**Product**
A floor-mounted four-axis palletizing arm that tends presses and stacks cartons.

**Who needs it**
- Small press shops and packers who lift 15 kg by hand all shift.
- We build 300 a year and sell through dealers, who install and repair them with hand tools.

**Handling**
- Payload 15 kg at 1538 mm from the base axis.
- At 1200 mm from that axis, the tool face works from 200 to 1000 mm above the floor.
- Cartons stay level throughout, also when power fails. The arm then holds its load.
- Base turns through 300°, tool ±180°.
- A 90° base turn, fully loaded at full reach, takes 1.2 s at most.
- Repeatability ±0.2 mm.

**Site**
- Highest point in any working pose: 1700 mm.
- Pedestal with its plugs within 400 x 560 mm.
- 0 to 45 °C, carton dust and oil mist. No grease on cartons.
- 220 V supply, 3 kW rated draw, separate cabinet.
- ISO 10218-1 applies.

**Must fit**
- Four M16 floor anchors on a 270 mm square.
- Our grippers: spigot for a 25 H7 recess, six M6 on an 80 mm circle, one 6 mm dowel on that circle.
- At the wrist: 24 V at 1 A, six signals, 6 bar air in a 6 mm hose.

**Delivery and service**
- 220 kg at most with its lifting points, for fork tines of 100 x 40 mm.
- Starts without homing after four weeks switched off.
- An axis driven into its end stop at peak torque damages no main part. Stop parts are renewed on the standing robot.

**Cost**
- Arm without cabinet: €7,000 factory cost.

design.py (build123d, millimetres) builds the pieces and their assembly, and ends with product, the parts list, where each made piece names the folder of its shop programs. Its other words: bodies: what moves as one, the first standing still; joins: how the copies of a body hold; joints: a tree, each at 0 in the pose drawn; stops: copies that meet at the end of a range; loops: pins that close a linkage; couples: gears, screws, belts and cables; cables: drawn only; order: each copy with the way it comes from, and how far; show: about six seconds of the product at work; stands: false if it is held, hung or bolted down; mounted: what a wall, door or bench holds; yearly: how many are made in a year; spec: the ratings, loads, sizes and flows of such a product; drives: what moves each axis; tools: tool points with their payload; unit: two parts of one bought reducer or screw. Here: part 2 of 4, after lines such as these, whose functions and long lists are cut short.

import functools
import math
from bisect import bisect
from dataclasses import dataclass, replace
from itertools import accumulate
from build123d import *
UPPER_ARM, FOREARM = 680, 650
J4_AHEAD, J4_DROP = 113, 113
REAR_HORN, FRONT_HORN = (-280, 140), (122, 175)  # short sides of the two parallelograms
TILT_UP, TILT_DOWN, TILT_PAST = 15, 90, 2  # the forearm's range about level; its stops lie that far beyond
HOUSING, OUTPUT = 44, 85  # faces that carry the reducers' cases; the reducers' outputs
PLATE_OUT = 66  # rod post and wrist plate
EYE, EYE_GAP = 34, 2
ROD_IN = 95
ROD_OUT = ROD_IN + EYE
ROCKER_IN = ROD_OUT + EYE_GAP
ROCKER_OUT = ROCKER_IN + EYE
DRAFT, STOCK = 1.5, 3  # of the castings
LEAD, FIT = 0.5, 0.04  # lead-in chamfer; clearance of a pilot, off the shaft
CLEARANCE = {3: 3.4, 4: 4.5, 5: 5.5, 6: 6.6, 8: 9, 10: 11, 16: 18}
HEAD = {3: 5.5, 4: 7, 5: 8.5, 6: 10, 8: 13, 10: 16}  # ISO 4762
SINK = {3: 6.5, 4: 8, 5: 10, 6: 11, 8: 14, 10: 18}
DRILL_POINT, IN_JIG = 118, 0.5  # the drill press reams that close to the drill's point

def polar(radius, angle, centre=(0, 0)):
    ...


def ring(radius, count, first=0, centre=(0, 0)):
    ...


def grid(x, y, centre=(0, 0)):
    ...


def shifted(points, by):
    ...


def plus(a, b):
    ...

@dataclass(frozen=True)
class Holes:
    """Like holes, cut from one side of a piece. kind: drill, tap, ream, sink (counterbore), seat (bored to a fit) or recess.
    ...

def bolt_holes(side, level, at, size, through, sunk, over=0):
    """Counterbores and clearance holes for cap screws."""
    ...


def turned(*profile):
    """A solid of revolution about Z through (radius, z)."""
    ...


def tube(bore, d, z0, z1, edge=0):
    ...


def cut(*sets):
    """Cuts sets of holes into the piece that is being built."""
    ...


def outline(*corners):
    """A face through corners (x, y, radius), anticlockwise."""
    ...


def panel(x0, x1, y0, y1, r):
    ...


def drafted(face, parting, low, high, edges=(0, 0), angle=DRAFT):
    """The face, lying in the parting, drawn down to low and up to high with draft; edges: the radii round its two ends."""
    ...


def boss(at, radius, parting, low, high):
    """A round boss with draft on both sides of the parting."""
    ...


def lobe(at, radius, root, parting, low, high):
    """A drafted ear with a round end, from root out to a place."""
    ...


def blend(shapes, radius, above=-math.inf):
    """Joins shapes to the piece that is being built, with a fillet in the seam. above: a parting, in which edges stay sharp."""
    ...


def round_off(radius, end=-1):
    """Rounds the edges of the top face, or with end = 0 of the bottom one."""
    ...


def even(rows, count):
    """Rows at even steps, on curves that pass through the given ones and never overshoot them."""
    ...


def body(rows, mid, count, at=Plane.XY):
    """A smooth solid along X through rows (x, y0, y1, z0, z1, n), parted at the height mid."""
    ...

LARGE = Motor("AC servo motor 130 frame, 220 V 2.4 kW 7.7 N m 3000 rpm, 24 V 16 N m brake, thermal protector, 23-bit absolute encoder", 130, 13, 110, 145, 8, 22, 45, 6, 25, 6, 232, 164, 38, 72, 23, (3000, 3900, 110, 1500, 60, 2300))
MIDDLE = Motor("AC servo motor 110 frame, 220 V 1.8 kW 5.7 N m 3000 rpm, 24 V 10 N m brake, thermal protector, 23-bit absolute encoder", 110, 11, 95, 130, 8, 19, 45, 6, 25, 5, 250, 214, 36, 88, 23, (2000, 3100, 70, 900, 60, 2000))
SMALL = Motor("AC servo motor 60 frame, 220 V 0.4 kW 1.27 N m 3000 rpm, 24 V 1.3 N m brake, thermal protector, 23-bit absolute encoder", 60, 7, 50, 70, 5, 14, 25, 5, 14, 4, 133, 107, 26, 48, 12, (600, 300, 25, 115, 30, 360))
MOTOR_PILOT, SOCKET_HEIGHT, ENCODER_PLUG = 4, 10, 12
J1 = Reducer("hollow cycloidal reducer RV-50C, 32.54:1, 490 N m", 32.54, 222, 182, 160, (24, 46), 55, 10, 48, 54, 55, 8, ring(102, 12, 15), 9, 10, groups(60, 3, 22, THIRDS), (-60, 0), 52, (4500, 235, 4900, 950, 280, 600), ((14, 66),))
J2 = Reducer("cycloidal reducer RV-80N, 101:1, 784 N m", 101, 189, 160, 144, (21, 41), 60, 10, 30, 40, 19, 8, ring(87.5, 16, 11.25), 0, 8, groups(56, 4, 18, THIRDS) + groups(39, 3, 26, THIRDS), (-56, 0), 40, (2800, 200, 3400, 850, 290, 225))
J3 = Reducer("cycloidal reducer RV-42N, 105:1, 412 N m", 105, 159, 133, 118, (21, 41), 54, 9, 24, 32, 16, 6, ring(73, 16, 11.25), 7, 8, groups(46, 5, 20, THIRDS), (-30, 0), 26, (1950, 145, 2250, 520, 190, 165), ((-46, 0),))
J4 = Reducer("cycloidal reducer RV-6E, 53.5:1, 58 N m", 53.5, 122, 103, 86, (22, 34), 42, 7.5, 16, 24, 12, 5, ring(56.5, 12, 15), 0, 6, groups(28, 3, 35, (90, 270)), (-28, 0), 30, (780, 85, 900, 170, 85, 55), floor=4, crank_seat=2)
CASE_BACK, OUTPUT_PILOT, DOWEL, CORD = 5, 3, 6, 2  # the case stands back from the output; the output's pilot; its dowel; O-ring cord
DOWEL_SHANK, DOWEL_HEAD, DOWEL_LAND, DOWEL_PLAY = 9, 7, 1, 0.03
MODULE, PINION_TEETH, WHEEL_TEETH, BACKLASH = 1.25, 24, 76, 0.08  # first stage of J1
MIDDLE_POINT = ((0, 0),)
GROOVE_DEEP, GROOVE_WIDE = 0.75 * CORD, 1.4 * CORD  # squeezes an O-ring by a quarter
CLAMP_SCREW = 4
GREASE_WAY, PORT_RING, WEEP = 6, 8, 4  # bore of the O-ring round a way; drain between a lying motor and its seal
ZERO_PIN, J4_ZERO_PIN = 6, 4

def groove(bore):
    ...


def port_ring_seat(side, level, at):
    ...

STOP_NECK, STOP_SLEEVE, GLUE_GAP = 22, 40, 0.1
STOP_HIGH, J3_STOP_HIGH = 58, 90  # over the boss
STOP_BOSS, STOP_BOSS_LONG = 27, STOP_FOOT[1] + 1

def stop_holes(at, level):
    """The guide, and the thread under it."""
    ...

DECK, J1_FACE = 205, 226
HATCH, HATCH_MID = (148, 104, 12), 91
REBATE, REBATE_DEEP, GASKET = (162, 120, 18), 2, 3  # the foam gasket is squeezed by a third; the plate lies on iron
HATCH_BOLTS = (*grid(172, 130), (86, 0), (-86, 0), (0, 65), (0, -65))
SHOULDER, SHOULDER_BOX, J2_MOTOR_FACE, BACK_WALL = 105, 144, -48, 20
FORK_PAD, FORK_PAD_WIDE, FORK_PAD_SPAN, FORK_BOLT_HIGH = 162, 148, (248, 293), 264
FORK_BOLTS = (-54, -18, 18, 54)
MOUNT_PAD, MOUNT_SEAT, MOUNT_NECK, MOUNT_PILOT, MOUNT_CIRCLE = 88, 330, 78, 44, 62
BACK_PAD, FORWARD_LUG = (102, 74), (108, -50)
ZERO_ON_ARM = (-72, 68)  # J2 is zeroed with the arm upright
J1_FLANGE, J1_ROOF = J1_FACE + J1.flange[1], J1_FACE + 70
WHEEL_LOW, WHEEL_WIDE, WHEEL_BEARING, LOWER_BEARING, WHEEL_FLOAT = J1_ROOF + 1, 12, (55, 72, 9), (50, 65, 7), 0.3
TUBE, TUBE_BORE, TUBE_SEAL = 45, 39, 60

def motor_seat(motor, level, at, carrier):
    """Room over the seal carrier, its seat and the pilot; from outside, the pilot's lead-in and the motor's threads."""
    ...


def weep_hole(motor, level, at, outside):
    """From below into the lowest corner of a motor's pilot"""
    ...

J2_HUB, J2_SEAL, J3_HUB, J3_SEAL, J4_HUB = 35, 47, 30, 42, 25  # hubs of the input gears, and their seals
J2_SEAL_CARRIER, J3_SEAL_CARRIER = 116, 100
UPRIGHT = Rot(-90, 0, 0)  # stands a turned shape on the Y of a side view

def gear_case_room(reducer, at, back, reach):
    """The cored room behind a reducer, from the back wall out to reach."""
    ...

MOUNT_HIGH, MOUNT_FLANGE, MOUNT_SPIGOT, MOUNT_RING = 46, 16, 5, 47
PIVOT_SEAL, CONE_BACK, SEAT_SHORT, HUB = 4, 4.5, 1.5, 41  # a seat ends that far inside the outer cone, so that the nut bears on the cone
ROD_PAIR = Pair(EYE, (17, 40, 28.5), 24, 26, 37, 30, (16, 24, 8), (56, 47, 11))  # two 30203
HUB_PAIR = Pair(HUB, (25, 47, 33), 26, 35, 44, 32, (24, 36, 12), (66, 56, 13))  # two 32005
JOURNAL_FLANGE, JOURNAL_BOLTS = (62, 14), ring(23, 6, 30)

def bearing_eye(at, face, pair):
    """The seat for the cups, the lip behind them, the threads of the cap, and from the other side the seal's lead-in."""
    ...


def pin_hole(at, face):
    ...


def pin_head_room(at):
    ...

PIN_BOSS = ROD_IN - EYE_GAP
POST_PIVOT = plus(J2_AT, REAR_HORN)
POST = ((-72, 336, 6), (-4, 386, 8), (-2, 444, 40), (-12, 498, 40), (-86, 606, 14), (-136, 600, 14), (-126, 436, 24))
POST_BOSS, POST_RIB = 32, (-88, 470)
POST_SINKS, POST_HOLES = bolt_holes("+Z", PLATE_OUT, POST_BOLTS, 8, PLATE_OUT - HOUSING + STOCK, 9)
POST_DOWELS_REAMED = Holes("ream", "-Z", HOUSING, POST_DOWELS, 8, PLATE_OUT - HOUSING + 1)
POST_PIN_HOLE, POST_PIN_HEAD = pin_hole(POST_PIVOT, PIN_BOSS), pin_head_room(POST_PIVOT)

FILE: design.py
def post_form(stock=0):
    run = Vector(*POST_RIB) - Vector(*POST_PIVOT)
    rib = drafted(panel(0, run.length + 5, -5, 5, 1), PLATE_OUT - 2, PLATE_OUT - 2, PIN_BOSS - 4, angle=4)
    rib = rib.split(Plane((run.length, 0, PLATE_OUT), z_dir=(PIN_BOSS - PLATE_OUT - 6, 0, run.length - POST_BOSS)), Keep.BOTTOM)
    with BuildPart() as form:
        add(drafted(outline(*POST), HOUSING, HOUSING - stock, PLATE_OUT, (0, 2.5)))
        blend(boss(POST_PIVOT, POST_BOSS, HOUSING, HOUSING - stock, PIN_BOSS + stock), 4, above=HOUSING)
        blend(Pos(*POST_PIVOT) * Rot(0, 0, math.degrees(math.atan2(run.Y, run.X))) * rib, 3)
    return form.part


def make_rod_post():
    with BuildPart() as post:
        add(post_form())
        cut(POST_SINKS, POST_HOLES, POST_DOWELS_REAMED, POST_PIN_HOLE, POST_PIN_HEAD)
    return post.part


# ---------------------------------------------------------------- core windows
COVER, GLAND_COVER, COVER_THICK = (80, 44), (112, 44), 4  # on the upper arm; on the forearm
COVER_LAP, COVER_EDGE = (12, 9), 7  # over its window; from a screw to its edge
FEEDS, AIR_AT = ((-33, 0), (-11, 0), (11, 0)), (33, 0)  # sockets for J4's motor, its encoder and the tool; union for the air
FEED, TOOL_FEED, FEED_BACK = 12, 8, 12  # M12 x 1 for J4, in two codings, and M8 x 1 for the tool: no plug fits another's socket
FEED_SIZES, FEED_NUT, TOOL_FEED_NUT = (FEED, FEED, TOOL_FEED), (FEED, 15, 2.8), (TOOL_FEED, 11, 2.8)
UNION, UNION_FLATS, UNION_OUT = 14, 17, 12  # M14 x 1
UNION_THREAD = Holes("tap", "+Z", COVER_THICK, (AIR_AT,), UNION, COVER_THICK + 2.5, fine=1)


def window_pad(cover, x, face, root):
    return drafted(panel(x - cover[0] / 2 - 1, x + cover[0] / 2 + 1, -cover[1] / 2 - 1, cover[1] / 2 + 1, 8), root, face, root)


def window(cover, x, low, high):
    along, across = (size / 2 - lap for size, lap in zip(cover, COVER_LAP))
    return drafted(panel(x - along, x + along, -across, across, 11), high, low, high)


def cover_bolts(cover, x=0):
    return grid(cover[0] - 2 * COVER_EDGE, cover[1] - 2 * COVER_EDGE, (x, 0))


def window_threads(cover, x, face):
    return Holes("tap", "-Z", face, cover_bolts(cover, x), 4, 7.5)


def cover_plate(cover):
    with BuildPart() as plate:
        with BuildSketch():
            RectangleRounded(*cover, COVER_EDGE)
            with Locations(*cover_bolts(cover)):
                Circle(CLEARANCE[4] / 2, mode=Mode.SUBTRACT)
        extrude(amount=COVER_THICK)
    return plate.part


def make_core_cover():
    return cover_plate(COVER)


def make_gland_cover():
    with BuildPart() as cover:
        add(cover_plate(GLAND_COVER))
        for at, d in zip(FEEDS, FEED_SIZES):
            with Locations(at):
                Hole(d / 2 + 0.1)
        cut(UNION_THREAD)
    return cover.part


# ---------------------------------------------------------------- upper arm: X from J2 to J3; the mould parts on Y = 0
ARM_FOOT, ARM_HEAD, ARM_WALL = 82, 80, 8
ARM_FACE = OUTPUT - OUTPUT_PILOT
# place, inner face, outer face, half width, fullness
ARM_ROWS = (
    (-81, 86, 121, 12, 4), (-77, 86, 122, 28, 4), (-68, 85, 125, 46, 4.5), (-53, 85, 131, 63, 5), (-30, 84, 140, 76, 5), (0, 84, 151, ARM_FOOT, 5), (35, 84, 162, 81, 4.6),
    (80, 85, 171, 74, 4), (150, 89, 176, 65, 3.6), (250, 94, 176, 58, 3.4), (350, 96, 173, 55, 3.4), (450, 94, 167, 55, 3.4), (530, 90, 159, 57, 3.5), (585, 86, 148, 62, 3.8),
    (630, 84, 135, 71, 4.4), (680, 84, 128, ARM_HEAD, 5), (710, 84, 125, 74, 5), (732, 85, 123, 61, 5), (747, 85, 122, 44, 4.5), (755, 86, 121, 28, 4), (759, 86, 120, 12, 4),
)
ARM_ROOM = (124, 560)
FOOT_RECESS, FOOT_RECESS_RUN, FOOT_FLOOR, HEAD_RECESS, HEAD_FLOOR = 142, 30, 116, 124, 110  # the foot's recess runs on up the arm
SCOOP, SCOOP_FLOOR, SCOOP_WINDOW = 208, 131, (36, 14, 138)
SCOOP_POCKET, SCOOP_POCKET_AT = (26, 16), (-86, 22)  # the oval in its floor, about J3
FOOT_LUG = (-86, -52, 78)  # from, to, and its reach across the arm
BACK_PAD_SPAN, FORWARD_LUG_SPAN = (84, 120, 88, 118), (98, 134, 48, 102)  # along the arm and out
SHUT_LUG, OPEN_LUG, HEAD_LUG_LEVELS = (-8, 26, -104), (-8, 23, 104), (84, 111)  # about J3, for its stop
ZERO_ON_HEAD = (10, -90)  # J3 is zeroed with the arms square
ARM_WINDOWS, ARM_PAD = (200, 480), 86
ARM_CLAMP_AT, ARM_CLAMP_SEAT, CLAMP_PLATE_AT, CLAMP_PLATE_SEAT = 155, 180, 555, 165
CLAMP_PLATE, CLAMP_PLATE_BOLTS = (64, 26, 6), ((-23, 0), (-8, 0))
CLAMP_ON_PLATE = 18
HEAD_AT = (UPPER_ARM, 0)
ARM_SIDE = Plane((0, 0, 0), x_dir=(1, 0, 0), z_dir=(0, -1, 0))
JOURNAL_SEAT = HEAD_FLOOR - 2

FOOT_PILOT = Holes("seat", "-Z", ARM_FACE, MIDDLE_POINT, J2.output, OUTPUT_PILOT)
FOOT_SINKS, FOOT_BOLTS = bolt_holes("+Z", FOOT_FLOOR, J2.output_bolts, 8, FOOT_FLOOR - OUTPUT, 9)
FOOT_DOWEL = Holes("ream", "-Z", OUTPUT, (J2.dowel,), DOWEL, DOWEL_SHANK, spare=IN_JIG)
FOOT_PLUG = Holes("tap", "+Z", FOOT_FLOOR, MIDDLE_POINT, 10, 14, fine=1)
FOOT_DRAIN = Holes("drill", "-Z", OUTPUT, MIDDLE_POINT, GREASE_WAY, FOOT_FLOOR - OUTPUT - 14)
HEAD_PILOT = Holes("seat", "-Z", ARM_FACE, (HEAD_AT,), J3.output, OUTPUT_PILOT)
HEAD_SINKS, HEAD_BOLTS = bolt_holes("+Z", HEAD_FLOOR, shifted(J3.output_bolts, HEAD_AT), 8, HEAD_FLOOR - OUTPUT, 9)
HEAD_DOWEL = Holes("ream", "-Z", OUTPUT, (plus(HEAD_AT, J3.dowel),), DOWEL, DOWEL_SHANK, spare=IN_JIG)
HEAD_PLUG = replace(FOOT_PLUG, level=HEAD_FLOOR, at=shifted(J3.port, HEAD_AT), depth=10)
HEAD_DRAIN, HEAD_PORT_SEAT = replace(FOOT_DRAIN, at=HEAD_PLUG.at, depth=HEAD_FLOOR - OUTPUT - HEAD_PLUG.depth), port_ring_seat("-Z", OUTPUT, HEAD_PLUG.at)
HEAD_JOURNAL_SEAT = Holes("seat", "+Z", HEAD_FLOOR, (HEAD_AT,), JOURNAL_FLANGE[0], HEAD_FLOOR - JOURNAL_SEAT)
HEAD_JOURNAL_SINKS, HEAD_JOURNAL_BOLTS = bolt_holes("-Z", OUTPUT, shifted(JOURNAL_BOLTS, HEAD_AT), 6, HEAD_FLOOR - OUTPUT, 9)
FOOT_ZERO = Holes("ream", "-Z", 92.5, (ZERO_ON_ARM,), ZERO_PIN, 23)
HEAD_ZERO = Holes("ream", "-Z", 86, (plus(HEAD_AT, ZERO_ON_HEAD),), ZERO_PIN, 25)
ARM_TOOLING = Holes("drill", "-Z", HEAD_LUG_LEVELS[0], ((-60, 70), plus(HEAD_AT, (7, 91))), CLEARANCE[5], 32)  # tooling holes in the lugs
ARM_WINDOW_THREADS = tuple(window_threads(COVER, x, ARM_PAD) for x in ARM_WINDOWS)
ARM_CLAMP_THREAD = Holes("tap", "+Z", ARM_CLAMP_SEAT, ((ARM_CLAMP_AT, 0),), CLAMP_SCREW, 7.5)
CLAMP_PLATE_THREADS = Holes("tap", "+Z", CLAMP_PLATE_SEAT, shifted(CLAMP_PLATE_BOLTS, (CLAMP_PLATE_AT, 0)), CLAMP_SCREW, 8)


def crosswise(x0, x1, z0, z1, *reaches):
    """A pad that is drawn across the arm, from the parting out to one reach, or to one on each side."""
    back, front = max(0, *reaches), min(0, *reaches)
    return Plane.XZ * drafted(panel(x0, x1, z0, z1, 6), 0, -back, -front, (2, 2))


@functools.cache
def upper_arm_skin():
    return body([(x, inner, outer, -half, half, n) for x, inner, outer, half, n in ARM_ROWS], 0, 60, ARM_SIDE)


@functools.cache
def upper_arm_room():
    rows = [r for r in even([(x, inner, outer, -half, half, n) for x, inner, outer, half, n in ARM_ROWS], 40) if ARM_ROOM[0] + 14 < r[0] < ARM_ROOM[1] - 14]
    rows = [(x, inner + ARM_WALL, outer - ARM_WALL, low + ARM_WALL, high - ARM_WALL, n) for x, inner, outer, low, high, n in rows]
    ends = [(x, r[1] + 6, r[2] - 6, r[3] + 6, r[4] - 6, r[5]) for x, r in zip(ARM_ROOM, (rows[0], rows[-1]))]
    with BuildPart() as room:
        add(body([ends[0], *rows, ends[1]], 0, 24, ARM_SIDE))
        add([window(COVER, x, ARM_PAD - STOCK - 1, ARM_PAD + 30) for x in ARM_WINDOWS])
        with BuildSketch(Plane.YZ.offset(ARM_ROOM[1] - 20)):
            with Locations((0, SCOOP_WINDOW[2])):
                RectangleRounded(*SCOOP_WINDOW[:2], 5)
        extrude(amount=50)
    return room.part


def upper_arm_recesses(reach):
    """The hollows in foot and head, out to reach."""
    head, scoop = HEAD_RECESS / 2, SCOOP / 2
    with BuildPart() as foot:
        with BuildSketch(Plane.XY.offset(FOOT_FLOOR)):
            with Locations((FOOT_RECESS_RUN / 2, 0)):
                SlotCenterToCenter(FOOT_RECESS_RUN, FOOT_RECESS)
        extrude(amount=reach - FOOT_FLOOR)
        round_off(3, end=0)
    with BuildPart() as top:
        with BuildSketch(Plane.XY.offset(HEAD_FLOOR)):
            with Locations(SCOOP_POCKET_AT):
                SlotOverall(*SCOOP_POCKET, rotation=90)
        extrude(amount=SCOOP_FLOOR - HEAD_FLOOR)
        round_off(3, end=0)
        add(turned((0, HEAD_FLOOR), (head - 3, HEAD_FLOOR), (head, HEAD_FLOOR + 3), (head, SCOOP_FLOOR - 3), (scoop - 4, SCOOP_FLOOR - 3), (scoop, SCOOP_FLOOR + 1), (scoop, reach), (0, reach)))
    return foot.part, Pos(*HEAD_AT) * top.part


def upper_arm_form(stock=0):
    with BuildPart() as form:
        add(upper_arm_skin())
        add([tube(0, 2 * ARM_FOOT - 7, ARM_FACE - stock, 108), Pos(*HEAD_AT) * tube(0, 2 * ARM_HEAD - 8, ARM_FACE - stock, 102)])
        add(crosswise(*FOOT_LUG[:2], 91, 115, FOOT_LUG[2]))
        add([crosswise(*BACK_PAD_SPAN, BACK_PAD[1]), crosswise(*FORWARD_LUG_SPAN, FORWARD_LUG[1], 12)])
        add([crosswise(UPPER_ARM + x0, UPPER_ARM + x1, *HEAD_LUG_LEVELS, reach) for x0, x1, reach in (SHUT_LUG, OPEN_LUG)])
        add([window_pad(COVER, x, ARM_PAD - stock, 104) for x in ARM_WINDOWS])
        add(boss((ARM_CLAMP_AT, 0), 16, ARM_CLAMP_SEAT - 8, ARM_CLAMP_SEAT - 8, ARM_CLAMP_SEAT + stock))
        add(drafted(panel(CLAMP_PLATE_AT - 32, CLAMP_PLATE_AT + 2, -12, 12, 5), CLAMP_PLATE_SEAT - 15, CLAMP_PLATE_SEAT - 15, CLAMP_PLATE_SEAT + stock))
    return form.part


def make_upper_arm():
    with BuildPart() as arm:
        add(upper_arm_form())
        for hollow in (*upper_arm_recesses(190), upper_arm_room()):
            add(hollow, mode=Mode.SUBTRACT)
        cut(FOOT_PILOT, FOOT_SINKS, FOOT_BOLTS, FOOT_DOWEL, FOOT_PLUG, FOOT_DRAIN)
        cut(HEAD_PILOT, HEAD_SINKS, HEAD_BOLTS, HEAD_DOWEL, HEAD_JOURNAL_SEAT, HEAD_JOURNAL_SINKS, HEAD_JOURNAL_BOLTS, HEAD_PLUG, HEAD_DRAIN, HEAD_PORT_SEAT)
        cut(*ARM_WINDOW_THREADS, ARM_CLAMP_THREAD, CLAMP_PLATE_THREADS, FOOT_ZERO, HEAD_ZERO, ARM_TOOLING)
    return arm.part


# ---------------------------------------------------------------- forearm: X from J3 to the wrist pivot
ELBOW, J3_MOTOR_FACE, FOREARM_PARTING, FOREARM_WALL = 83, -46, 15, 6
# place, half height, far face, near face
FOREARM_ROWS = ((24, 74, -28, 41), (112, 64, -26, 41), (228, 51, -21, 40), (330, 42, -16, 39), (430, 36, -11, 38), (530, 33, -6, 36), (600, 33, -4, 35), (644, 35, -3, 34))
FOREARM_ROOM = (100, 596)
WRIST_EYE, WRIST_EYE_FACE = 39, 36
WRIST_AT = (FOREARM, 0)
FOREARM_WINDOWS = ((178, -32), (512, -15))  # place and face
# One stop on the elbow serves J3 and the linkage: it meets two lugs on the upper arm's head, and two on the rocker.
J3_STOP_RADIUS, J3_STOP_ANGLE, J3_STOP_BOSS = 103, 101, 30
J3_STOP_AT = polar(J3_STOP_RADIUS, J3_STOP_ANGLE)
BRACKET_BOLTS = 22
ELBOW_BRACKET_AT = 68

ELBOW_SEAT = Holes("seat", "+Z", HOUSING, MIDDLE_POINT, J3.spigot, J3.end - J3.flange[1] + 1, ramp=True)
ELBOW_THREADS = Holes("tap", "+Z", HOUSING, J3.case_bolts, J3.case_screw, 14)
J3_MOTOR_SEAT = motor_seat(MIDDLE, J3_MOTOR_FACE, (0, 0), J3_SEAL_CARRIER)
ELBOW_BRACKET_THREADS = Holes("tap", "-Z", J3_MOTOR_FACE, ((-BRACKET_BOLTS / 2, ELBOW_BRACKET_AT), (BRACKET_BOLTS / 2, ELBOW_BRACKET_AT)), 5, 11)
ELBOW_PLUG = Holes("tap", "-X", -ELBOW, ((0, FOREARM_PARTING),), 10, 22, over=1, fine=1)

ELBOW_DRAIN = replace(ELBOW_PLUG, side="-Y")
ELBOW_WEEP = weep_hole(MIDDLE, J3_MOTOR_FACE, (0, 0), ELBOW)
J3_STOP_HOLES = stop_holes(J3_STOP_AT, HOUSING)
ELBOW_ZERO = Holes("ream", "+Z", FOREARM_ROWS[0][3], ((-ZERO_ON_HEAD[1], ZERO_ON_HEAD[0]),), ZERO_PIN, 10, over=1, spare=IN_JIG)
WRIST_EYE_HOLES = tuple(replace(h, side="-Z" if h.side == "+Z" else "+Z", level=WRIST_EYE_FACE - h.level) for h in bearing_eye(WRIST_AT, HUB, HUB_PAIR))
FOREARM_TOOLING = Holes("drill", "+Z", HOUSING, ((84, -44), (84, 44), (602, -12), (602, 12)), 7, 74)  # tooling holes
FOREARM_WINDOW_THREADS = tuple(window_threads(GLAND_COVER, *w) for w in FOREARM_WINDOWS)


def forearm_rows(wall=0):
    return [(x, wall - half, half - wall, far + wall, near - wall, 5.5) for x, half, far, near in FOREARM_ROWS]


@functools.cache
def forearm_room():
    rows = [r for r in even(forearm_rows(FOREARM_WALL), 26) if FOREARM_ROOM[0] + 12 < r[0] < FOREARM_ROOM[1] - 12]
    ends = [(x, r[1] + 4, r[2] - 4, r[3] + 4, r[4] - 4, r[5]) for x, r in zip(FOREARM_ROOM, (rows[0], rows[-1]))]
    with BuildPart() as room:
        add(body([ends[0], *rows, ends[1]], FOREARM_PARTING, 22))
        add([window(GLAND_COVER, x, face - STOCK - 1, face + 22) for x, face in FOREARM_WINDOWS])
    return room.part


def forearm_form(stock=0):
    with BuildPart() as form:
        add(body(forearm_rows(), FOREARM_PARTING, 20))
        blend(boss((0, 0), ELBOW, FOREARM_PARTING, J3_MOTOR_FACE - stock, HOUSING + stock), 5)
        blend(boss(WRIST_AT, WRIST_EYE, FOREARM_PARTING, WRIST_EYE_FACE - HUB - stock, WRIST_EYE_FACE + stock), 3)
        blend([window_pad(GLAND_COVER, x, face - stock, face + 16) for x, face in FOREARM_WINDOWS], 2)
        add(lobe(J3_STOP_AT, J3_STOP_BOSS, 20, FOREARM_PARTING, HOUSING - STOP_BOSS_LONG, HOUSING + stock))
    return form.part


def make_forearm():
    with BuildPart() as forearm:
        add(forearm_form())
        for hollow in (forearm_room(), gear_case_room(J3, (0, 0), J3_MOTOR_FACE + BACK_WALL, HOUSING + 1)):
            add(hollow, mode=Mode.SUBTRACT)
        cut(ELBOW_SEAT, ELBOW_THREADS, *J3_MOTOR_SEAT, ELBOW_BRACKET_THREADS, ELBOW_PLUG, ELBOW_DRAIN, *WRIST_EYE_HOLES, *FOREARM_WINDOW_THREADS, FOREARM_TOOLING)
        cut(ELBOW_WEEP, *J3_STOP_HOLES, ELBOW_ZERO)
    return forearm.part


# ---------------------------------------------------------------- rocker: about J3
ROCKER_PARTING = (ROCKER_IN + ROCKER_OUT) / 2
ROCKER_THICK, ROCKER_BOSS, ROCKER_HUB, ROCKER_POCKET_DEEP = 24, 29, 36, 6
ROCKER_NOSE = ((100, -20, 40), (136, -27, 8), (124, 7, 7), (36, 24, 24))  # carries the lower lug
ROCKER = ((-30, -8), (20, -20), *ROCKER_NOSE, (42, 80, 60), (72, 138, 50), (128, 150), (118, 200), (-140, 162, 500), (-280, 165), (-282, 115), (-102, 100, 40))
ROCKER_WINDOW = ((-6, 36, 26), (44, 154, 10), (-100, 136, 14))
ROCKER_POCKETS = (((-242, 124, 7), (-108, 112, 7), (-126, 150, 7), (-242, 153, 7)), ((52, 132, 3), (88, 156, 5), (84, 182, 5), (66, 180, 5)))
ROCKER_LUG, ROCKER_BRACKET_AT = (-40, 4, 164, 190), (-18, 176)
# Two solid lugs stop the forearm before either parallelogram folds, and before its buffer comes near the front rod.
# The rocker is iron, and the rear rod the thicker one, so that the buffer's pin is the first to bend
STOP_LUG, STOP_LUG_IN = ((92, 0, 2.5), (116, 0, 4), (116, 22, 4), (105, 22, 4)), 112  # out from J3, and back from the face that is struck; the level of its tip
LOWER_LUG_TURN = 12  # about the buffer: lug and nose so stay clear of the upper arm while J2's rear buffer gives
ROCKER_HORN_HOLES = tuple(bearing_eye(at, ROCKER_OUT, ROD_PAIR) for at in (REAR_HORN, FRONT_HORN))
ROCKER_HUB_HOLES = bearing_eye((0, 0), ROCKER_OUT, HUB_PAIR)
ROCKER_TOOLING = Holes("drill", "+Z", ROCKER_PARTING + ROCKER_THICK / 2 - ROCKER_POCKET_DEEP, ((-222, 138), (-136, 131), (74, 166)), CLEARANCE[5], 13)  # tooling holes
ROCKER_BRACKET_THREADS = Holes("tap", "+Z", ROCKER_OUT, shifted(((-BRACKET_BOLTS / 2, 0), (BRACKET_BOLTS / 2, 0)), ROCKER_BRACKET_AT), 5, 11)


def stop_lug(tilt, way, turn=0):
    """The lug that the forearm's buffer meets at that tilt, on its way up (1) or down (-1). Z runs inward from the parting."""
    bearing, face = J3_STOP_ANGLE + tilt, STOP_SLEEVE / 2 - (ROCKER_PARTING - HOUSING - J3_STOP_HIGH) * math.tan(math.radians(DRAFT))
    buffer, along = polar(J3_STOP_RADIUS, bearing), bearing + turn
    corners = [(*polar(way * (face + back), along + 90, polar(out - J3_STOP_RADIUS, along, buffer)), r) for out, back, r in STOP_LUG]
    return drafted(outline(*corners[::way]), 0, 0, ROCKER_PARTING - STOP_LUG_IN, (0, 1))


def rocker_half(hub, lug, stock, stops=()):
    """The rocker on one side of the parting; hub and lug: how far these stand out from it."""
    high = ROCKER_THICK / 2
    with BuildPart() as half:
        add(drafted(outline(*ROCKER), 0, 0, high, angle=3))
        add(drafted(outline(*ROCKER_WINDOW), high, 0, high, angle=5), mode=Mode.SUBTRACT)
        round_off(3)
        blend([boss(at, ROCKER_BOSS, 0, 0, EYE / 2 + stock) for at in (REAR_HORN, FRONT_HORN)], 4, above=0)
        blend(boss((0, 0), ROCKER_HUB, 0, 0, hub + stock), 4, above=0)
        blend(drafted(panel(*ROCKER_LUG, 5), 0, 0, lug), 3, above=0)
        for stop in stops:
            blend(stop, 2, above=0)
        add([drafted(outline(*pocket), high, high - ROCKER_POCKET_DEEP, high, (2, 0), 12) for pocket in ROCKER_POCKETS], mode=Mode.SUBTRACT)
    return half.part


def rocker_form(stock=0):
    stops = stop_lug(TILT_UP + TILT_PAST, 1), stop_lug(-TILT_DOWN - TILT_PAST, -1, LOWER_LUG_TURN)
    with BuildPart() as form:
        add(Pos(0, 0, ROCKER_PARTING) * rocker_half(EYE / 2, EYE / 2 + stock, stock))
        add(Pos(0, 0, ROCKER_PARTING) * rocker_half(HUB - EYE / 2, EYE / 2, stock, stops).mirror(Plane.XY))
    return form.part


def make_rocker():
    with BuildPart() as rocker:
        add(rocker_form())
        cut(*ROCKER_HORN_HOLES[0], *ROCKER_HORN_HOLES[1], *ROCKER_HUB_HOLES, ROCKER_BRACKET_THREADS, ROCKER_TOOLING)
    return rocker.part


# ---------------------------------------------------------------- levelling rods: X from eye to eye, bowed to pass the hubs
ROD_PARTING = ROD_IN + EYE / 2
ROD_EYE, ROD_WIDE, ROD_BEND = 31, 37, 76
ROD_GROOVE, ROD_GROOVE_DEEP, ROD_RIB = 22, 7, 14
REAR_ROD, FRONT_ROD = (UPPER_ARM, 24, 28), (FOREARM, 44, 24)  # length, bow, thickness
REAR_ROD_HOLES = (*bearing_eye((0, 0), ROD_OUT, ROD_PAIR), pin_hole(HEAD_AT, ROD_OUT))
FRONT_ROD_HOLES = (*bearing_eye(WRIST_AT, ROD_OUT, ROD_PAIR), pin_hole((0, 0), ROD_OUT))


def outer_mouth(pin):
    return replace(pin, side="+Z", level=ROD_OUT, depth=EYE + 0.5)


def rod_tooling(length, bow, thick):
    # tooling holes in the web
    at = tuple((x, bow) for k in (ROD_BEND + 10, length / 2 - ROD_RIB - 4) for x in (k, length - k))
    return Holes("drill", "+Z", ROD_PARTING + thick / 2 - ROD_GROOVE_DEEP, at, CLEARANCE[4], thick - 2 * ROD_GROOVE_DEEP + 1)


def rod_form(length, bow, thick, stock=0):
    slant = math.degrees(math.atan2(bow, ROD_BEND))

    def start(along, side):
        return polar(side, slant + 90, polar(along, slant))

    def bend(side):
        return (ROD_BEND - side * math.tan(math.radians(slant / 2)), bow + side)

    def far(x, y, *r):
        return (length - x, y, *r)

    w, g, clear, middle = ROD_WIDE / 2, ROD_GROOVE / 2, ROD_EYE + 12, (length - ROD_RIB) / 2
    bar = [start(0, w), start(0, -w), (*bend(-w), 30), far(*bend(-w), 30), far(*start(0, -w)), far(*start(0, w)), far(*bend(w), 50), (*bend(w), 50)]
    groove = [(*start(clear, g), 6), (*start(clear, -g), 6), (*bend(-g), 36), (middle, bow - g, 6), (middle, bow + g, 6), (*bend(g), 44)]
    high = ROD_PARTING + thick / 2
    with BuildPart() as form:
        add(drafted(outline(*bar), ROD_PARTING, ROD_PARTING, high, (0, 2.5), 3))
        blend([boss((x, 0), ROD_EYE, ROD_PARTING, ROD_PARTING, ROD_OUT + stock) for x in (0, length)], ROD_OUT - high - 1, above=ROD_PARTING)
        for corners in (groove, [far(*c) for c in groove[::-1]]):
            add(drafted(outline(*corners), high, high - ROD_GROOVE_DEEP, high, (2, 0), 15), mode=Mode.SUBTRACT)
        mirror(about=Plane.XY.offset(ROD_PARTING))
    return form.part


def make_rear_rod():
    with BuildPart() as rod:
        add(rod_form(*REAR_ROD))
        cut(*REAR_ROD_HOLES, outer_mouth(REAR_ROD_HOLES[-1]), rod_tooling(*REAR_ROD))
    return rod.part


def make_front_rod():
    with BuildPart() as rod:
        add(rod_form(*FRONT_ROD))
        cut(*FRONT_ROD_HOLES, outer_mouth(FRONT_ROD_HOLES[-1]), rod_tooling(*FRONT_ROD))
    return rod.part


# ---------------------------------------------------------------- wrist: about its pivot
TOOL_FLANGE, TOOL_FLANGE_THICK = 95, 21
J4_FACE = TOOL_FLANGE_THICK - J4_DROP
WRIST_LOW, WRIST_DRUM, WRIST_DRUM_HIGH, WRIST_ROOF, J4_MOTOR_FACE = J4_FACE + J4.flange[1], 63, -16, -24, -8
WRIST_PLATE = ((-8, -26), (54, -54, 60), (133, -54, 4), (141, 170), (104, 184), (-8, 18))
WRIST_WINDOW = ((20, 28, 10), (108, -20, 14), (108, 158, 5))
WRIST_HUB, WRIST_HUB_OUT, HORN_BOSS, WRIST_JOURNAL = 36, 68, 28, 52
J4_SPOT = (J4_AHEAD, 0)
J4_PAD_EDGE = 1  # a cast chamfer round the motor's pad, where the horn leaves no room for a chamfer mill
WRIST_SEAT = Holes("seat", "-Y", WRIST_LOW, (J4_SPOT,), J4.spigot, J4.end - J4.flange[1] + 1, ramp=True)
WRIST_THREADS = Holes("tap", "-Y", WRIST_LOW, shifted(J4.case_bolts, J4_SPOT), J4.case_screw, 10)
J4_MOTOR_PILOT = Holes("seat", "-Y", WRIST_ROOF, (J4_SPOT,), SMALL.pilot, J4_MOTOR_FACE - WRIST_ROOF + STOCK + 1)  # the seal sits in its lower end
J4_MOTOR_THREADS = Holes("tap", "+Y", J4_MOTOR_FACE, shifted(SMALL.bolts, J4_SPOT), SMALL.screw, 10.5)
WRIST_JOURNAL_SEAT = Holes("seat", "-Z", HOUSING, MIDDLE_POINT, JOURNAL_FLANGE[0], WRIST_JOURNAL - HOUSING)
WRIST_SINKS, WRIST_BOLTS = bolt_holes("+Z", WRIST_HUB_OUT, JOURNAL_BOLTS, 6, WRIST_HUB_OUT - HOUSING, 7)
WRIST_PUSH_HOLE = Holes("drill", "+Z", WRIST_HUB_OUT, MIDDLE_POINT, CLEARANCE[6], WRIST_HUB_OUT - HOUSING + 1)  # to drive the journal out
WRIST_PLUG = Holes("tap", "-Z", -WRIST_DRUM, ((J4_AHEAD, -42),), 10, 18, over=1, fine=1)
WRIST_VENT = replace(WRIST_PLUG, side="+X", level=J4_AHEAD + WRIST_DRUM, at=((WRIST_PLUG.at[0][1], 0),))
WRIST_ZERO = Holes("ream", "+X", WRIST_VENT.level, ((WRIST_LOW + 5, 0),), J4_ZERO_PIN, 6, spare=IN_JIG)
HORN_PIN_HOLE, HORN_PIN_HEAD = pin_hole(FRONT_HORN, PIN_BOSS), pin_head_room(FRONT_HORN)


def wrist_room():
    wide = J4.spigot / 2 - 4
    return Pos(J4_AHEAD, 0, 0) * UPRIGHT * turned((0, WRIST_LOW - STOCK - 1), (wide, WRIST_LOW - STOCK - 1), (wide, WRIST_ROOF - 4), (wide - 4, WRIST_ROOF), (0, WRIST_ROOF))


def wrist_form(stock=0):
    half = SMALL.frame / 2 + 3
    with BuildPart() as form:
        add(drafted(outline(*WRIST_PLATE), HOUSING, HOUSING, PLATE_OUT, angle=3))
        add(drafted(outline(*WRIST_WINDOW), PLATE_OUT, HOUSING, PLATE_OUT, angle=4), mode=Mode.SUBTRACT)
        round_off(3.5)
        blend(boss((0, 0), WRIST_HUB, HOUSING, HOUSING, WRIST_HUB_OUT), 2, above=HOUSING)
        blend(boss(FRONT_HORN, HORN_BOSS, HOUSING, HOUSING, PIN_BOSS + stock), 4, above=HOUSING)
        drum = turned((0, WRIST_LOW - stock), (WRIST_DRUM, WRIST_LOW - stock), (WRIST_DRUM, WRIST_DRUM_HIGH - 18), (WRIST_DRUM - 13, WRIST_DRUM_HIGH), (0, WRIST_DRUM_HIGH))
        pad = drafted(panel(-half, half, -half, half, 6), WRIST_DRUM_HIGH - 2, WRIST_DRUM_HIGH - 2, J4_MOTOR_FACE + stock)
        pad = pad.chamfer(J4_PAD_EDGE + stock, None, pad.faces().sort_by(Axis.Z)[-1].edges())
        add([Pos(J4_AHEAD, 0, 0) * UPRIGHT * shape for shape in (drum, pad)])
    return form.part


def make_wrist_housing():
    with BuildPart() as wrist:
        add(wrist_form())
        add(wrist_room(), mode=Mode.SUBTRACT)
        cut(WRIST_SEAT, WRIST_THREADS, J4_MOTOR_PILOT, J4_MOTOR_THREADS, WRIST_JOURNAL_SEAT, WRIST_SINKS, WRIST_BOLTS, WRIST_PUSH_HOLE, HORN_PIN_HOLE, HORN_PIN_HEAD, WRIST_PLUG, WRIST_VENT, WRIST_ZERO)
    return wrist.part


# Tool flange: Z up from the tool's face. Recess 25 H7, six M6 and a dowel hole 6 H7 on a circle of 80
TOOL_RECESS, TOOL_CIRCLE = (25, 8), 80
TOOL_THREADS = Holes("tap", "-Z", 0, ring(TOOL_CIRCLE / 2, 6, 15), 6, 13)
TOOL_DOWEL = Holes("ream", "-Z", 0, ((TOOL_CIRCLE / 2, 0),), DOWEL, 10)
TOOL_SINKS, TOOL_BOLTS = bolt_holes("-Z", 0, J4.output_bolts, 6, TOOL_FLANGE_THICK, 7)
TOOL_CLOCK = Holes("ream", "+Z", TOOL_FLANGE_THICK, (J4.dowel,), DOWEL, DOWEL_SHANK)
TOOL_PLUG = Holes("tap", "-Z", TOOL_RECESS[1], MIDDLE_POINT, 10, TOOL_FLANGE_THICK - TOOL_RECESS[1] + 2.5, fine=1)
TOOL_ZERO = Holes("ream", "+X", TOOL_FLANGE / 2, ((0, 17),), J4_ZERO_PIN, 6, spare=IN_JIG)


def make_tool_flange():
    r, top, pilot, recess = TOOL_FLANGE / 2, TOOL_FLANGE_THICK + OUTPUT_PILOT, J4.output / 2, TOOL_RECESS[0] / 2
    with BuildPart() as flange:
        with BuildSketch(Plane.XZ):
            Polygon((0, TOOL_RECESS[1]), (recess, TOOL_RECESS[1]), (recess, LEAD), (recess + LEAD, 0), (r - 1, 0), (r, 1), (r, top - LEAD), (r - LEAD, top), (pilot + LEAD, top), (pilot, top - LEAD),
                    (pilot, TOOL_FLANGE_THICK), (0, TOOL_FLANGE_THICK), align=None)
        revolve(axis=Axis.Z)
        cut(TOOL_THREADS, TOOL_DOWEL, TOOL_SINKS, TOOL_BOLTS, TOOL_CLOCK, TOOL_PLUG, TOOL_ZERO)
    return flange.part


# ---------------------------------------------------------------- J1 pinion and cable tube
def gear_face(teeth):
    """Involute teeth of 20 degrees, the first on X."""
    pitch = MODULE * teeth / 2
    base, root, tip = pitch * math.cos(math.radians(20)), pitch - 1.25 * MODULE, pitch + MODULE

    def half(r):
        roll = math.acos(min(base / r, 1))
        return math.degrees((math.pi * MODULE - BACKLASH) / (4 * pitch) + math.tan(math.radians(20)) - math.radians(20) - math.tan(roll) + roll)

    radii = (root, (root + tip) / 2, tip)
    edges = []
    for k in range(teeth):
        a = k * 360 / teeth
        rise, fall = ([polar(r, a + way * half(r)) for r in radii][::-way] for way in (-1, 1))
        edges += [Edge.make_three_point_arc(*rise), Edge.make_line(rise[-1], fall[0]), Edge.make_three_point_arc(*fall), Edge.make_line(fall[-1], polar(root, a + 360 / teeth - half(root)))]
    return Face(Wire(edges))


J1_MOTOR_FACE = MOUNT_SEAT + MOUNT_HIGH
PINION_LOW, PINION_WIDE, PINION_NECK, PINION_HUB, HUB_GAP = J1_ROOF - J1_MOTOR_FACE, WHEEL_WIDE + 2, 26, -53, 7  # below the motor's face
KEY_PROUD, END_WASHER = 2.5, 1  # a bonded seal under each end screw keeps the grease from the keyway
KEYWAY = 0.3 + KEY_PROUD
KEYWAY_RELIEF = (28.5, 4)  # a groove at the bore's floor, in which the slotting tool runs out


def shaft_bore(motor, low):
    """Bore, keyway and the end screw's hole of a gear on a motor's shaft."""
    r, sink = motor.shaft / 2, motor.end_screw + 1 + END_WASHER
    with BuildPart() as room:
        add(turned((0, low), (SINK[motor.end_screw] / 2, low), (SINK[motor.end_screw] / 2, low + sink), (CLEARANCE[motor.end_screw] / 2, low + sink), (CLEARANCE[motor.end_screw] / 2, -motor.shaft_length),
                   (r, -motor.shaft_length), (r, -HUB_GAP - LEAD), (r + LEAD, -HUB_GAP), (0, -HUB_GAP)))
        with BuildSketch(Plane.XY.offset(-HUB_GAP)):
            Rectangle(r + KEYWAY, motor.key, align=(Align.MIN, Align.CENTER))
        extrude(amount=motor.key_span[0] + HUB_GAP - 0.5)
    return room.part


def make_j1_pinion():
    hub, teeth_top = J2_HUB / 2, PINION_LOW + PINION_WIDE
    with BuildPart() as pinion:
        extrude(Pos(0, 0, PINION_LOW) * gear_face(PINION_TEETH), PINION_WIDE, dir=(0, 0, 1))
        add(turned((0, teeth_top), (PINION_NECK / 2, teeth_top), (PINION_NECK / 2, PINION_HUB), (hub - 1, PINION_HUB), (hub, PINION_HUB + 2), (hub, -HUB_GAP - LEAD), (hub - LEAD, -HUB_GAP), (0, -HUB_GAP)))
        add(shaft_bore(LARGE, PINION_LOW), mode=Mode.SUBTRACT)
        add(tube(0, KEYWAY_RELIEF[0], -LARGE.shaft_length, KEYWAY_RELIEF[1] - LARGE.shaft_length), mode=Mode.SUBTRACT)
    return pinion.part


TUBE_FLANGE, TUBE_PILOT, TUBE_LONG = (76, 4), 5, MOUNT_SEAT - 1 - J1_FACE
TUBE_HOLES = Holes("drill", "-Z", -TUBE_FLANGE[1], ring(33, 4, 45), CLEARANCE[4], TUBE_FLANGE[1] + 1)
TUBE_THREADS = Holes("tap", "-Z", 0, TUBE_HOLES.at, 4, 10)


def cable_tube_form(stock=0):
    r, bore, flange, low = TUBE / 2 + stock, TUBE_BORE / 2, TUBE_FLANGE[0] / 2, -TUBE_FLANGE[1]
    pilot = (J1.bore - FIT) / 2
    with BuildPart() as part:
        with BuildSketch(Plane.XZ):
            Polygon((bore + 1, low), (flange, low), (flange, 0), (pilot, 0), (pilot, TUBE_PILOT - LEAD), (pilot - LEAD, TUBE_PILOT), (r, TUBE_PILOT),
                    (r, TUBE_LONG - 2), (TUBE / 2 - 1, TUBE_LONG), (bore + 1, TUBE_LONG), (bore, TUBE_LONG - 1), (bore, low + 1), align=None)
        revolve(axis=Axis.Z)
    return part.part


def make_cable_tube():
    with BuildPart() as part:
        add(cable_tube_form())
        cut(TUBE_HOLES)
    return part.part


LINER_BORE, LINER_TIGHT, LINER_COLLAR, LINER_UNDER = 35, 0.08, (43, 5), 4  # the collar passes the tube's seal; how far the liner stands out below
LINER_RIMS = (1.5, 3)  # radii of its lower and upper mouth


def make_tube_liner():
    """Acetal, proud of the steel at both ends: the leads slide on it as J1 swings."""
    r, bore, collar = (TUBE_BORE + LINER_TIGHT) / 2, LINER_BORE / 2, LINER_COLLAR[0] / 2
    low, top = -TUBE_FLANGE[1] - LINER_UNDER, TUBE_LONG + LINER_COLLAR[1]
    with BuildPart() as liner:
        with BuildSketch(Plane.XZ):
            add(outline((bore, low, LINER_RIMS[0]), (r - 0.3, low), (r, low + 1), (r, TUBE_LONG), (collar, TUBE_LONG), (collar, top - LEAD), (collar - LEAD, top), (bore, top, LINER_RIMS[1])))
        revolve(axis=Axis.Z)
    return liner.part


# ---------------------------------------------------------------- fork brackets
FORK_WIDE, FORK_THICK, FORK_TOP, FORK_BAR = 210, 8, 277, 44
LOOP, LOOP_LONG, LOOP_LOW = (140, 60, 5, 6), 55, 176  # tube: width, height, wall, corner
TIE, TIE_OUT, TIE_CLEAR = (30, 6), 28, 1  # the tie stays that far above the tines, which bear in the loops


def make_fork_plate():
    half, leg = FORK_WIDE / 2, FORK_WIDE / 2 - LOOP_LONG
    low, bar, top = (z - FORK_BOLT_HIGH for z in (LOOP_LOW, FORK_TOP - FORK_BAR, FORK_TOP))
    with BuildPart() as plate:
        with BuildSketch():
            add(outline((-half, low, 2), (-leg, low, 2), (-leg, bar, 4), (leg, bar, 4), (leg, low, 2), (half, low, 2), (half, top, 3), (-half, top, 3)))
            with Locations(*[(x, 0) for x in FORK_BOLTS]):
                Circle(CLEARANCE[10] / 2, mode=Mode.SUBTRACT)
        extrude(amount=FORK_THICK)
    return plate.part


def make_fork_loop():
    wide, high, wall, corner = LOOP
    with BuildPart() as loop:
        with BuildSketch(Plane.YZ):
            RectangleRounded(high, wide, corner)
            RectangleRounded(high - 2 * wall, wide - 2 * wall, corner - wall, mode=Mode.SUBTRACT)
        extrude(amount=LOOP_LONG / 2, both=True)
    return loop.part


def make_fork_tie():
    with BuildPart() as tie:
        Box(FORK_WIDE - 2 * LOOP_LONG, TIE[1], TIE[0])
    return tie.part


# ---------------------------------------------------------------- connector plate: X across the base, Y up, Z to the rear
HATCH_PLATE, HATCH_THICK = (188, 146), 4


@dataclass(frozen=True)
class Connector:
    """Heavy-duty connector with a modular insert."""

    size: str
    at: tuple
    cut: tuple
    bolts: tuple
    foot: tuple
    hood: tuple
    pins: tuple  # where the leads of J1 to J4, then the tool's and the air hose, leave it
    grams: tuple  # socket, hood, cable grip


POWER_CONNECTOR = Connector("16B", (-54, 0), (35, 82), (32, 103), (43, 113), (43, 93), (18, 6, -6, -18), (210, 290, 14))
ENCODER_CONNECTOR = Connector("10B", (54, 0), (35, 60), (32, 83), (43, 93), (43, 72), (20, 12, 4, -4, -12, -20), (170, 230, 11))
CONNECTORS = (POWER_CONNECTOR, ENCODER_CONNECTOR)
CONNECTOR_THREADS = Holes("tap", "+Z", HATCH_THICK, tuple(p for c in CONNECTORS for p in grid(*c.bolts, c.at)), 4, HATCH_THICK + 2)
BOARD, BOARD_BOLTS, BOARD_HOLE, BOARD_THICK, BOARD_PLUG, STANDOFF = (50, 96), grid(40, 86), 3.2, 1.6, (0, -38), (4.2, 10, 5)
CELL_PLUS, CELL_SCREWS = (-8, 35), ((6, -2.75), (-6, -49.25))  # holder for an AA cell: its plus pin, and its screw holes from there
STANDOFF_HOLES = Holes("drill", "+Z", HATCH_THICK, BOARD_BOLTS, STANDOFF[0], HATCH_THICK + 1)
RATING_PLATE, RATING_PLATE_AT = (76, 40, 1), (-163, 140)


def make_connector_plate():
    with BuildPart() as plate:
        with BuildSketch():
            RectangleRounded(*HATCH_PLATE, 8)
            with Locations(*HATCH_BOLTS):
                Circle(CLEARANCE[5] / 2, mode=Mode.SUBTRACT)
            for c in CONNECTORS:
                with Locations(c.at):
                    RectangleRounded(*c.cut, 2, mode=Mode.SUBTRACT)
        extrude(amount=HATCH_THICK)
        cut(CONNECTOR_THREADS, STANDOFF_HOLES)
    return plate.part


def make_connector_gasket():
    with BuildPart() as gasket:
        with BuildSketch():
            RectangleRounded(REBATE[0] - 1, REBATE[1] - 1, REBATE[2])
            RectangleRounded(HATCH[0] + 1, HATCH[1] + 1, HATCH[2], mode=Mode.SUBTRACT)
        extrude(amount=GASKET)
    return gasket.part


def make_battery_board():
    with BuildPart() as board:
        with BuildSketch():
            Rectangle(*BOARD)
            with Locations(*BOARD_BOLTS):
                Circle(BOARD_HOLE / 2, mode=Mode.SUBTRACT)
            with Locations(*shifted(CELL_SCREWS, CELL_PLUS)):
                Circle(1.3, mode=Mode.SUBTRACT)
        extrude(amount=BOARD_THICK)
    return board.part


def make_rating_plate():
    with BuildPart() as plate:
        with BuildSketch():
            RectangleRounded(*RATING_PLATE[:2], 2)
        extrude(amount=RATING_PLATE[2])
    return plate.part


# ---------------------------------------------------------------- conduit and its brackets
CONDUIT, SLEEVE, BUNDLE, CLAMP_WIDE, CLAMP_FLOOR, CLAMP_HIGH, SLEEVE_CLAMP_HIGH, BUNDLE_HIGH = 25, 31, 19, 14, 4, 22, 36, 18
COUPLING_REAR, COUPLING_FRONT, COUPLING_STOP = -20, 54, 16  # along it from the clamp's middle: its ends, and the conduit's
BRACKET_WIDE, BRACKET_THICK, BRACKET_LOW, BRACKET_HIGH, BRACKET_REACH = 40, 4, -9, 22, 32  # about its screws
BRACKET_HOLES = Holes("drill", "+Z", BRACKET_THICK, ((-BRACKET_BOLTS / 2, 0), (BRACKET_BOLTS / 2, 0)), CLEARANCE[5], BRACKET_THICK + 1)
BRACKET_THREAD = Holes("tap", "+Y", BRACKET_HIGH, ((0, -16),), CLAMP_SCREW, BRACKET_THICK + 2)
CLAMP_PLATE_THREAD = Holes("tap", "+Z", CLAMP_PLATE[2], ((CLAMP_ON_PLATE, 0),), CLAMP_SCREW, CLAMP_PLATE[2] + 2)


def make_conduit_bracket():
    t = BRACKET_THICK
    profile = outline((BRACKET_LOW, 0), (BRACKET_HIGH - t, 0, t), (BRACKET_HIGH - t, -BRACKET_REACH), (BRACKET_HIGH, -BRACKET_REACH), (BRACKET_HIGH, t, 2 * t), (BRACKET_LOW, t))
    with BuildPart() as bracket:
        extrude(Plane.YZ * profile, BRACKET_WIDE / 2, both=True)
        cut(BRACKET_HOLES, BRACKET_THREAD)
    return bracket.part


def make_clamp_plate():
    with BuildPart() as plate:
        with BuildSketch():
            RectangleRounded(*CLAMP_PLATE[:2], 6)
            with Locations(*CLAMP_PLATE_BOLTS):
                Circle(CLEARANCE[CLAMP_SCREW] / 2, mode=Mode.SUBTRACT)
        extrude(amount=CLAMP_PLATE[2])
        cut(CLAMP_PLATE_THREAD)
    return plate.part


def conduit_clamp(d, high):
    """The conduit runs along X, over the clamp's one screw. Its hinged lid is drawn shut and in one with it"""
    with BuildPart() as clamp:
        with BuildSketch(Plane.YZ):
            Rectangle(26, high, align=(Align.CENTER, Align.MIN))
            with Locations((0, high)):
                Circle(d / 2 + 4)
                Circle(d / 2, mode=Mode.SUBTRACT)
        extrude(amount=CLAMP_WIDE / 2, both=True)
        cut(*bolt_holes("+Z", high + d, MIDDLE_POINT, CLAMP_SCREW, high + d, high + d - CLAMP_FLOOR))
    return clamp.part


def make_conduit_clamp():
    return conduit_clamp(CONDUIT, CLAMP_HIGH)


def make_sleeve_clamp():
    return conduit_clamp(SLEEVE, SLEEVE_CLAMP_HIGH)


def make_conduit_coupling():
    """Its shank lies in the clamp. Claws in its front socket lock into the conduit's ribs, and its rear one grips the sleeve; the claws are left undrawn"""
    shank, socket, way, shoulder = SLEEVE / 2, SLEEVE / 2 + 2, CONDUIT / 2 - 2, -CLAMP_WIDE / 2
    grooves = [p for z in range(COUPLING_STOP, COUPLING_FRONT - 4, 8) for p in ((shank, z), (shank - 1, z + 1), (shank - 1, z + 3), (shank, z + 4))]
    return turned((shank, COUPLING_REAR), (socket, COUPLING_REAR), (socket, shoulder), (shank, shoulder), *grooves, (shank, COUPLING_FRONT - 1), (shank - 1, COUPLING_FRONT),
                  (CONDUIT / 2, COUPLING_FRONT), (CONDUIT / 2, COUPLING_STOP), (way, COUPLING_STOP), (way, shoulder + 2), (way + 2, shoulder - 3), (shank, shoulder - 3))


# ---------------------------------------------------------------- motors, inside
def motor_levels(m):
    """Front bearing, stator, rear bearing and brake, each from and to; the radius of the room for them."""
    back, wide = m.length - m.cap, round(m.frame / 10)
    brake = (back - round(0.3 * m.frame), back - 5)
    rear = (brake[0] - wide - 2, brake[0] - 2)
    return (2, 2 + wide), (wide + 8, rear[0] - 6), rear, brake, round(0.42 * m.frame)

@functools.cache
def motor_housing(m):
    front, stator, rear, brake, room = motor_levels(m)
    back, half, seat, way = m.length - m.cap, m.frame / 2, m.shaft + 2, m.shaft / 2 + 2
    notch, cap = HEAD[m.screw] / 2 + 1.5, m.cap_d / 2
    with BuildPart() as housing:
        with BuildSketch():
            RectangleRounded(m.frame, m.frame, m.frame / 10)
            with Locations(*m.bolts):
                Circle(CLEARANCE[m.screw] / 2, mode=Mode.SUBTRACT)
        extrude(amount=m.flange)
        for z0, z1, size in ((m.flange, stator[0] + 6, m.frame), (stator[0] + 6, stator[1], m.frame - 3), (stator[1], m.square, m.frame)):
            with BuildSketch(Plane.XY.offset(z0)):
                RectangleRounded(size, size, m.frame / 10)
                with PolarLocations(m.circle / 2 + 20, 4, 45):
                    SlotCenterToCenter(40, 2 * notch, mode=Mode.SUBTRACT)
            extrude(amount=z1 - z0)
        add(tube(0, m.pilot - FIT, -MOTOR_PILOT, 1, LEAD))
        add(turned((0, m.square), (room + 1, m.square), (room + 1, back + 3), (cap, back + 3), (cap - 1, m.length - 4), (cap - 3, m.length), (cap - 6, m.length), (cap - 7, m.length - 1), (0, m.length - 1)))
        with Locations(Plane.YZ.offset(half - 1.5) * Pos(0, (stator[0] + stator[1]) / 2 + 3), Plane.YZ.offset(1.5 - half) * Pos(0, (stator[0] + stator[1]) / 2 + 3)):
            Box(0.3 * m.frame, 0.4 * m.frame, 1.6)  # pads for the name plate
        for (x, y, z), d in zip(m.sockets, (m.power_plug, ENCODER_PLUG)):
            add(Pos(x, y, z) * UPRIGHT * turned((0, -3), (d / 2 + 2, -3), (d / 2 + 2, 3), (d / 2, 3), (d / 2, SOCKET_HEIGHT), (0, SOCKET_HEIGHT)))
        add(turned((0, -MOTOR_PILOT), (m.shaft / 2 + 0.1, -MOTOR_PILOT), (m.shaft / 2 + 0.1, front[0]), (seat, front[0]), (seat, stator[0] - 4), (room - 3, stator[0] - 4), (room - 3, rear[0] - 2), (seat, rear[0] - 2),
                   (seat, brake[0]), (room - 3, brake[0]), (room - 3, back - 4), (way, back - 4), (way, back), (cap - 4, back), (cap - 5, m.length - 4), (0, m.length - 4)), mode=Mode.SUBTRACT)
    return housing.part


@functools.cache
def motor_stator(m):
    _, (z0, z1), _, _, room = motor_levels(m)
    bore = round(0.25 * m.frame) + 0.5
    with BuildPart() as stator:
        add(turned((bore + 2, z0), (room - 6, z0), (room - 6, z0 + 8), (room - 3, z0 + 8), (room - 3, z1 - 8), (room - 6, z1 - 8), (room - 6, z1), (bore + 2, z1), (bore + 2, z1 - 8), (bore, z1 - 8), (bore, z0 + 8), (bore + 2, z0 + 8)))
    return stator.part


@functools.cache
def motor_rotor(m):
    front, (z0, z1), rear, brake, _ = motor_levels(m)
    r, magnets, low = (m.shaft - 0.02) / 2, round(0.25 * m.frame), -m.shaft_length
    with BuildPart() as rotor:
        add(turned((0, low), (r - LEAD, low), (r, low + LEAD), (r, front[1] + 0.05), (r + 2, front[1] + 0.05), (r + 2, z0 + 8), (magnets, z0 + 8), (magnets, z1 - 8), (r + 2, z1 - 8), (r + 2, rear[0] - 0.05), (r, rear[0] - 0.05),
                   (r, brake[1]), (4, brake[1]), (4, m.length - m.cap + 12), (0, m.length - m.cap + 12)))
        add(Pos(r + KEY_PROUD - m.key, 0, sum(m.key_span) / 2) * motor_key(m), mode=Mode.SUBTRACT)
        cut(m.shaft_thread)
    return rotor.part


def motor_key(m):
    with BuildPart() as key:
        with BuildSketch(Plane.YZ):
            SlotOverall(m.key_span[1] - m.key_span[0], m.key, rotation=90)
        extrude(amount=m.key)
    return key.part


def motor_bearing(m):
    return tube(m.shaft + 0.04, 2 * m.shaft + 4, 0, round(m.frame / 10), LEAD)


@functools.cache
def motor_brake(m):
    _, _, _, (z0, z1), room = motor_levels(m)
    r = m.shaft / 2 + 0.5
    return turned((r, z0), (room - 3, z0), (room - 3, z1 - 7), (room - 7, z1 - 7), (room - 7, z1 - 3), (room - 4, z1 - 3), (room - 4, z1), (r, z1))


def motor_encoder(m):
    return tube(8.2, min(48, 0.6 * m.frame), m.length - m.cap, m.length - m.cap + 18, LEAD)


def plug_axis(d):
    return SOCKET_HEIGHT + d / 2 + 1


def plug_reach(d):
    return 1.5 * d + 4


@functools.cache
def angle_plug(d):
    """Keyed round plug: Z out of the motor; the cable leaves along X."""
    with BuildPart() as plug:
        add(tube(0, d + 4, 3, plug_axis(d) + d / 2 + 2, 1))
        add(Pos(0, 0, plug_axis(d)) * Rot(0, 90, 0) * turned((0, 0), (d / 2, 0), (d / 2, d), (d / 2 + 1, d), (d / 2 + 1, plug_reach(d) - 3), (max(d / 2 - 2, 3), plug_reach(d)), (0, plug_reach(d))))
        add(tube(0, d, 3, SOCKET_HEIGHT + 0.5), mode=Mode.SUBTRACT)
    return plug.part


# ---------------------------------------------------------------- reducers, inside
def case_ring(r):
    """Bore of the O-ring on the case's spigot, and its level."""
    return r.spigot - 2 * GROOVE_DEEP, (r.flange[1] + r.end) / 2


CASE_RING_STRETCH = 1.025  # so that it lies tight in its groove


def reducer_case(r):
    spigot, inner, (f0, f1) = (r.spigot - FIT) / 2, r.output / 2 + 0.3, r.flange
    root, level = case_ring(r)[0] / 2, case_ring(r)[1]
    with BuildPart() as case:
        add(turned((inner, CASE_BACK), (spigot - 1, CASE_BACK), (spigot, CASE_BACK + 1), (spigot, f0), (r.d / 2 - LEAD, f0), (r.d / 2, f0 + LEAD), (r.d / 2, f1), (spigot, f1),
                   (spigot, level - GROOVE_WIDE / 2), (root, level - GROOVE_WIDE / 2), (root, level + GROOVE_WIDE / 2), (spigot, level + GROOVE_WIDE / 2), (spigot, r.end - LEAD), (spigot - LEAD, r.end), (inner, r.end),
                   (inner, r.end - r.bearing), (inner - 3, r.end - r.bearing), (inner - 3, r.front), (inner, r.front)))
        sinks, holes = bolt_holes("-Z", f0, r.case_bolts, r.case_screw, f1 - f0, r.sunk)
        cut(*([sinks] if r.sunk else []), holes)
    return case.part


def crank_d(r):
    return round(r.output / 8)


def pillars(r, play=0):
    return [Pos(*at) * tube(0, 0.24 * r.output + play, r.front - 1, r.end - r.bearing + 1) for at in ring(r.cranks + 2, 3)]


LOWER_BEARING_SEAT = Holes("seat", "+Z", J1.end + 3, MIDDLE_POINT, LOWER_BEARING[1], LOWER_BEARING[2])
LOWER_BEARING_RELIEF = Holes("recess", "+Z", LOWER_BEARING_SEAT.level - LOWER_BEARING_SEAT.depth, MIDDLE_POINT, 60, 1)


def reducer_carrier(r):
    wide, neck, bore, (g0, g1) = (r.output - FIT) / 2, r.output / 2 - 6, r.bore / 2, groove(r.face_ring)
    seat, hold = r.front - r.bearing - 0.05, r.end + 0.05
    with BuildPart() as carrier:
        add(turned((bore, 0), (g0, 0), (g0, GROOVE_DEEP), (g1, GROOVE_DEEP), (g1, 0), (wide - LEAD, 0), (wide, LEAD), (wide, seat), (neck, seat), (neck, r.front), (bore, r.front)))
        add(turned((bore, r.end - r.bearing), (neck, r.end - r.bearing), (neck, hold), (wide - 1, hold), (wide - 1, r.end + 3), (bore, r.end + 3)))
        add(pillars(r))
        cut(Holes("sink", "+Z", r.end + 3, ring(r.cranks, 3, 60), crank_d(r), r.end + 3 - r.front + r.crank_seat), Holes("sink", "-Z", 0, (r.dowel,), DOWEL, DOWEL_HEAD + 1))
        cut(replace(r.output_threads, kind="sink"))  # flat-bottomed
        if r.port:
            cut(Holes("sink", "-Z", 0, r.port, GREASE_WAY, r.front + 0.5))
        if r is J1:
            cut(TUBE_THREADS, LOWER_BEARING_SEAT, LOWER_BEARING_RELIEF)
    return carrier.part


def main_bearing(r):
    return tube(r.output - 11.9, r.output + 0.6, 0, r.bearing, LEAD)


def disc_span(r):
    """Level of the first cycloid disc, and the thickness of each."""
    return r.front + 0.5, (r.end - r.bearing - r.front - 1.5) / 2


def cycloid_disc(r):
    """Its lobes are left undrawn"""
    low, thick = disc_span(r)
    with BuildPart() as part:
        add(tube(r.bore + 2, r.output - 6.5, low, low + thick))
        add(pillars(r, 2), mode=Mode.SUBTRACT)
        cut(Holes("sink", "+Z", low + thick, ring(r.cranks, 3, 60), crank_d(r) + 4, thick + 1))
    return part.part


def crankshaft(r):
    """With its two cams and its spur gear, whose teeth are left undrawn"""
    shaft, wheel, (z0, z1) = crank_d(r) / 2, r.cranks - r.pinion / 2 - 0.1, r.gears
    cams = (r.front + 0.5, r.end - r.bearing - 0.5)
    return turned((0, r.front - r.crank_seat), (shaft, r.front - r.crank_seat), (shaft, cams[0]), (shaft + 2, cams[0]), (shaft + 2, cams[1]), (shaft, cams[1]), (shaft, z0), (wheel, z0), (wheel, z1), (0, z1))
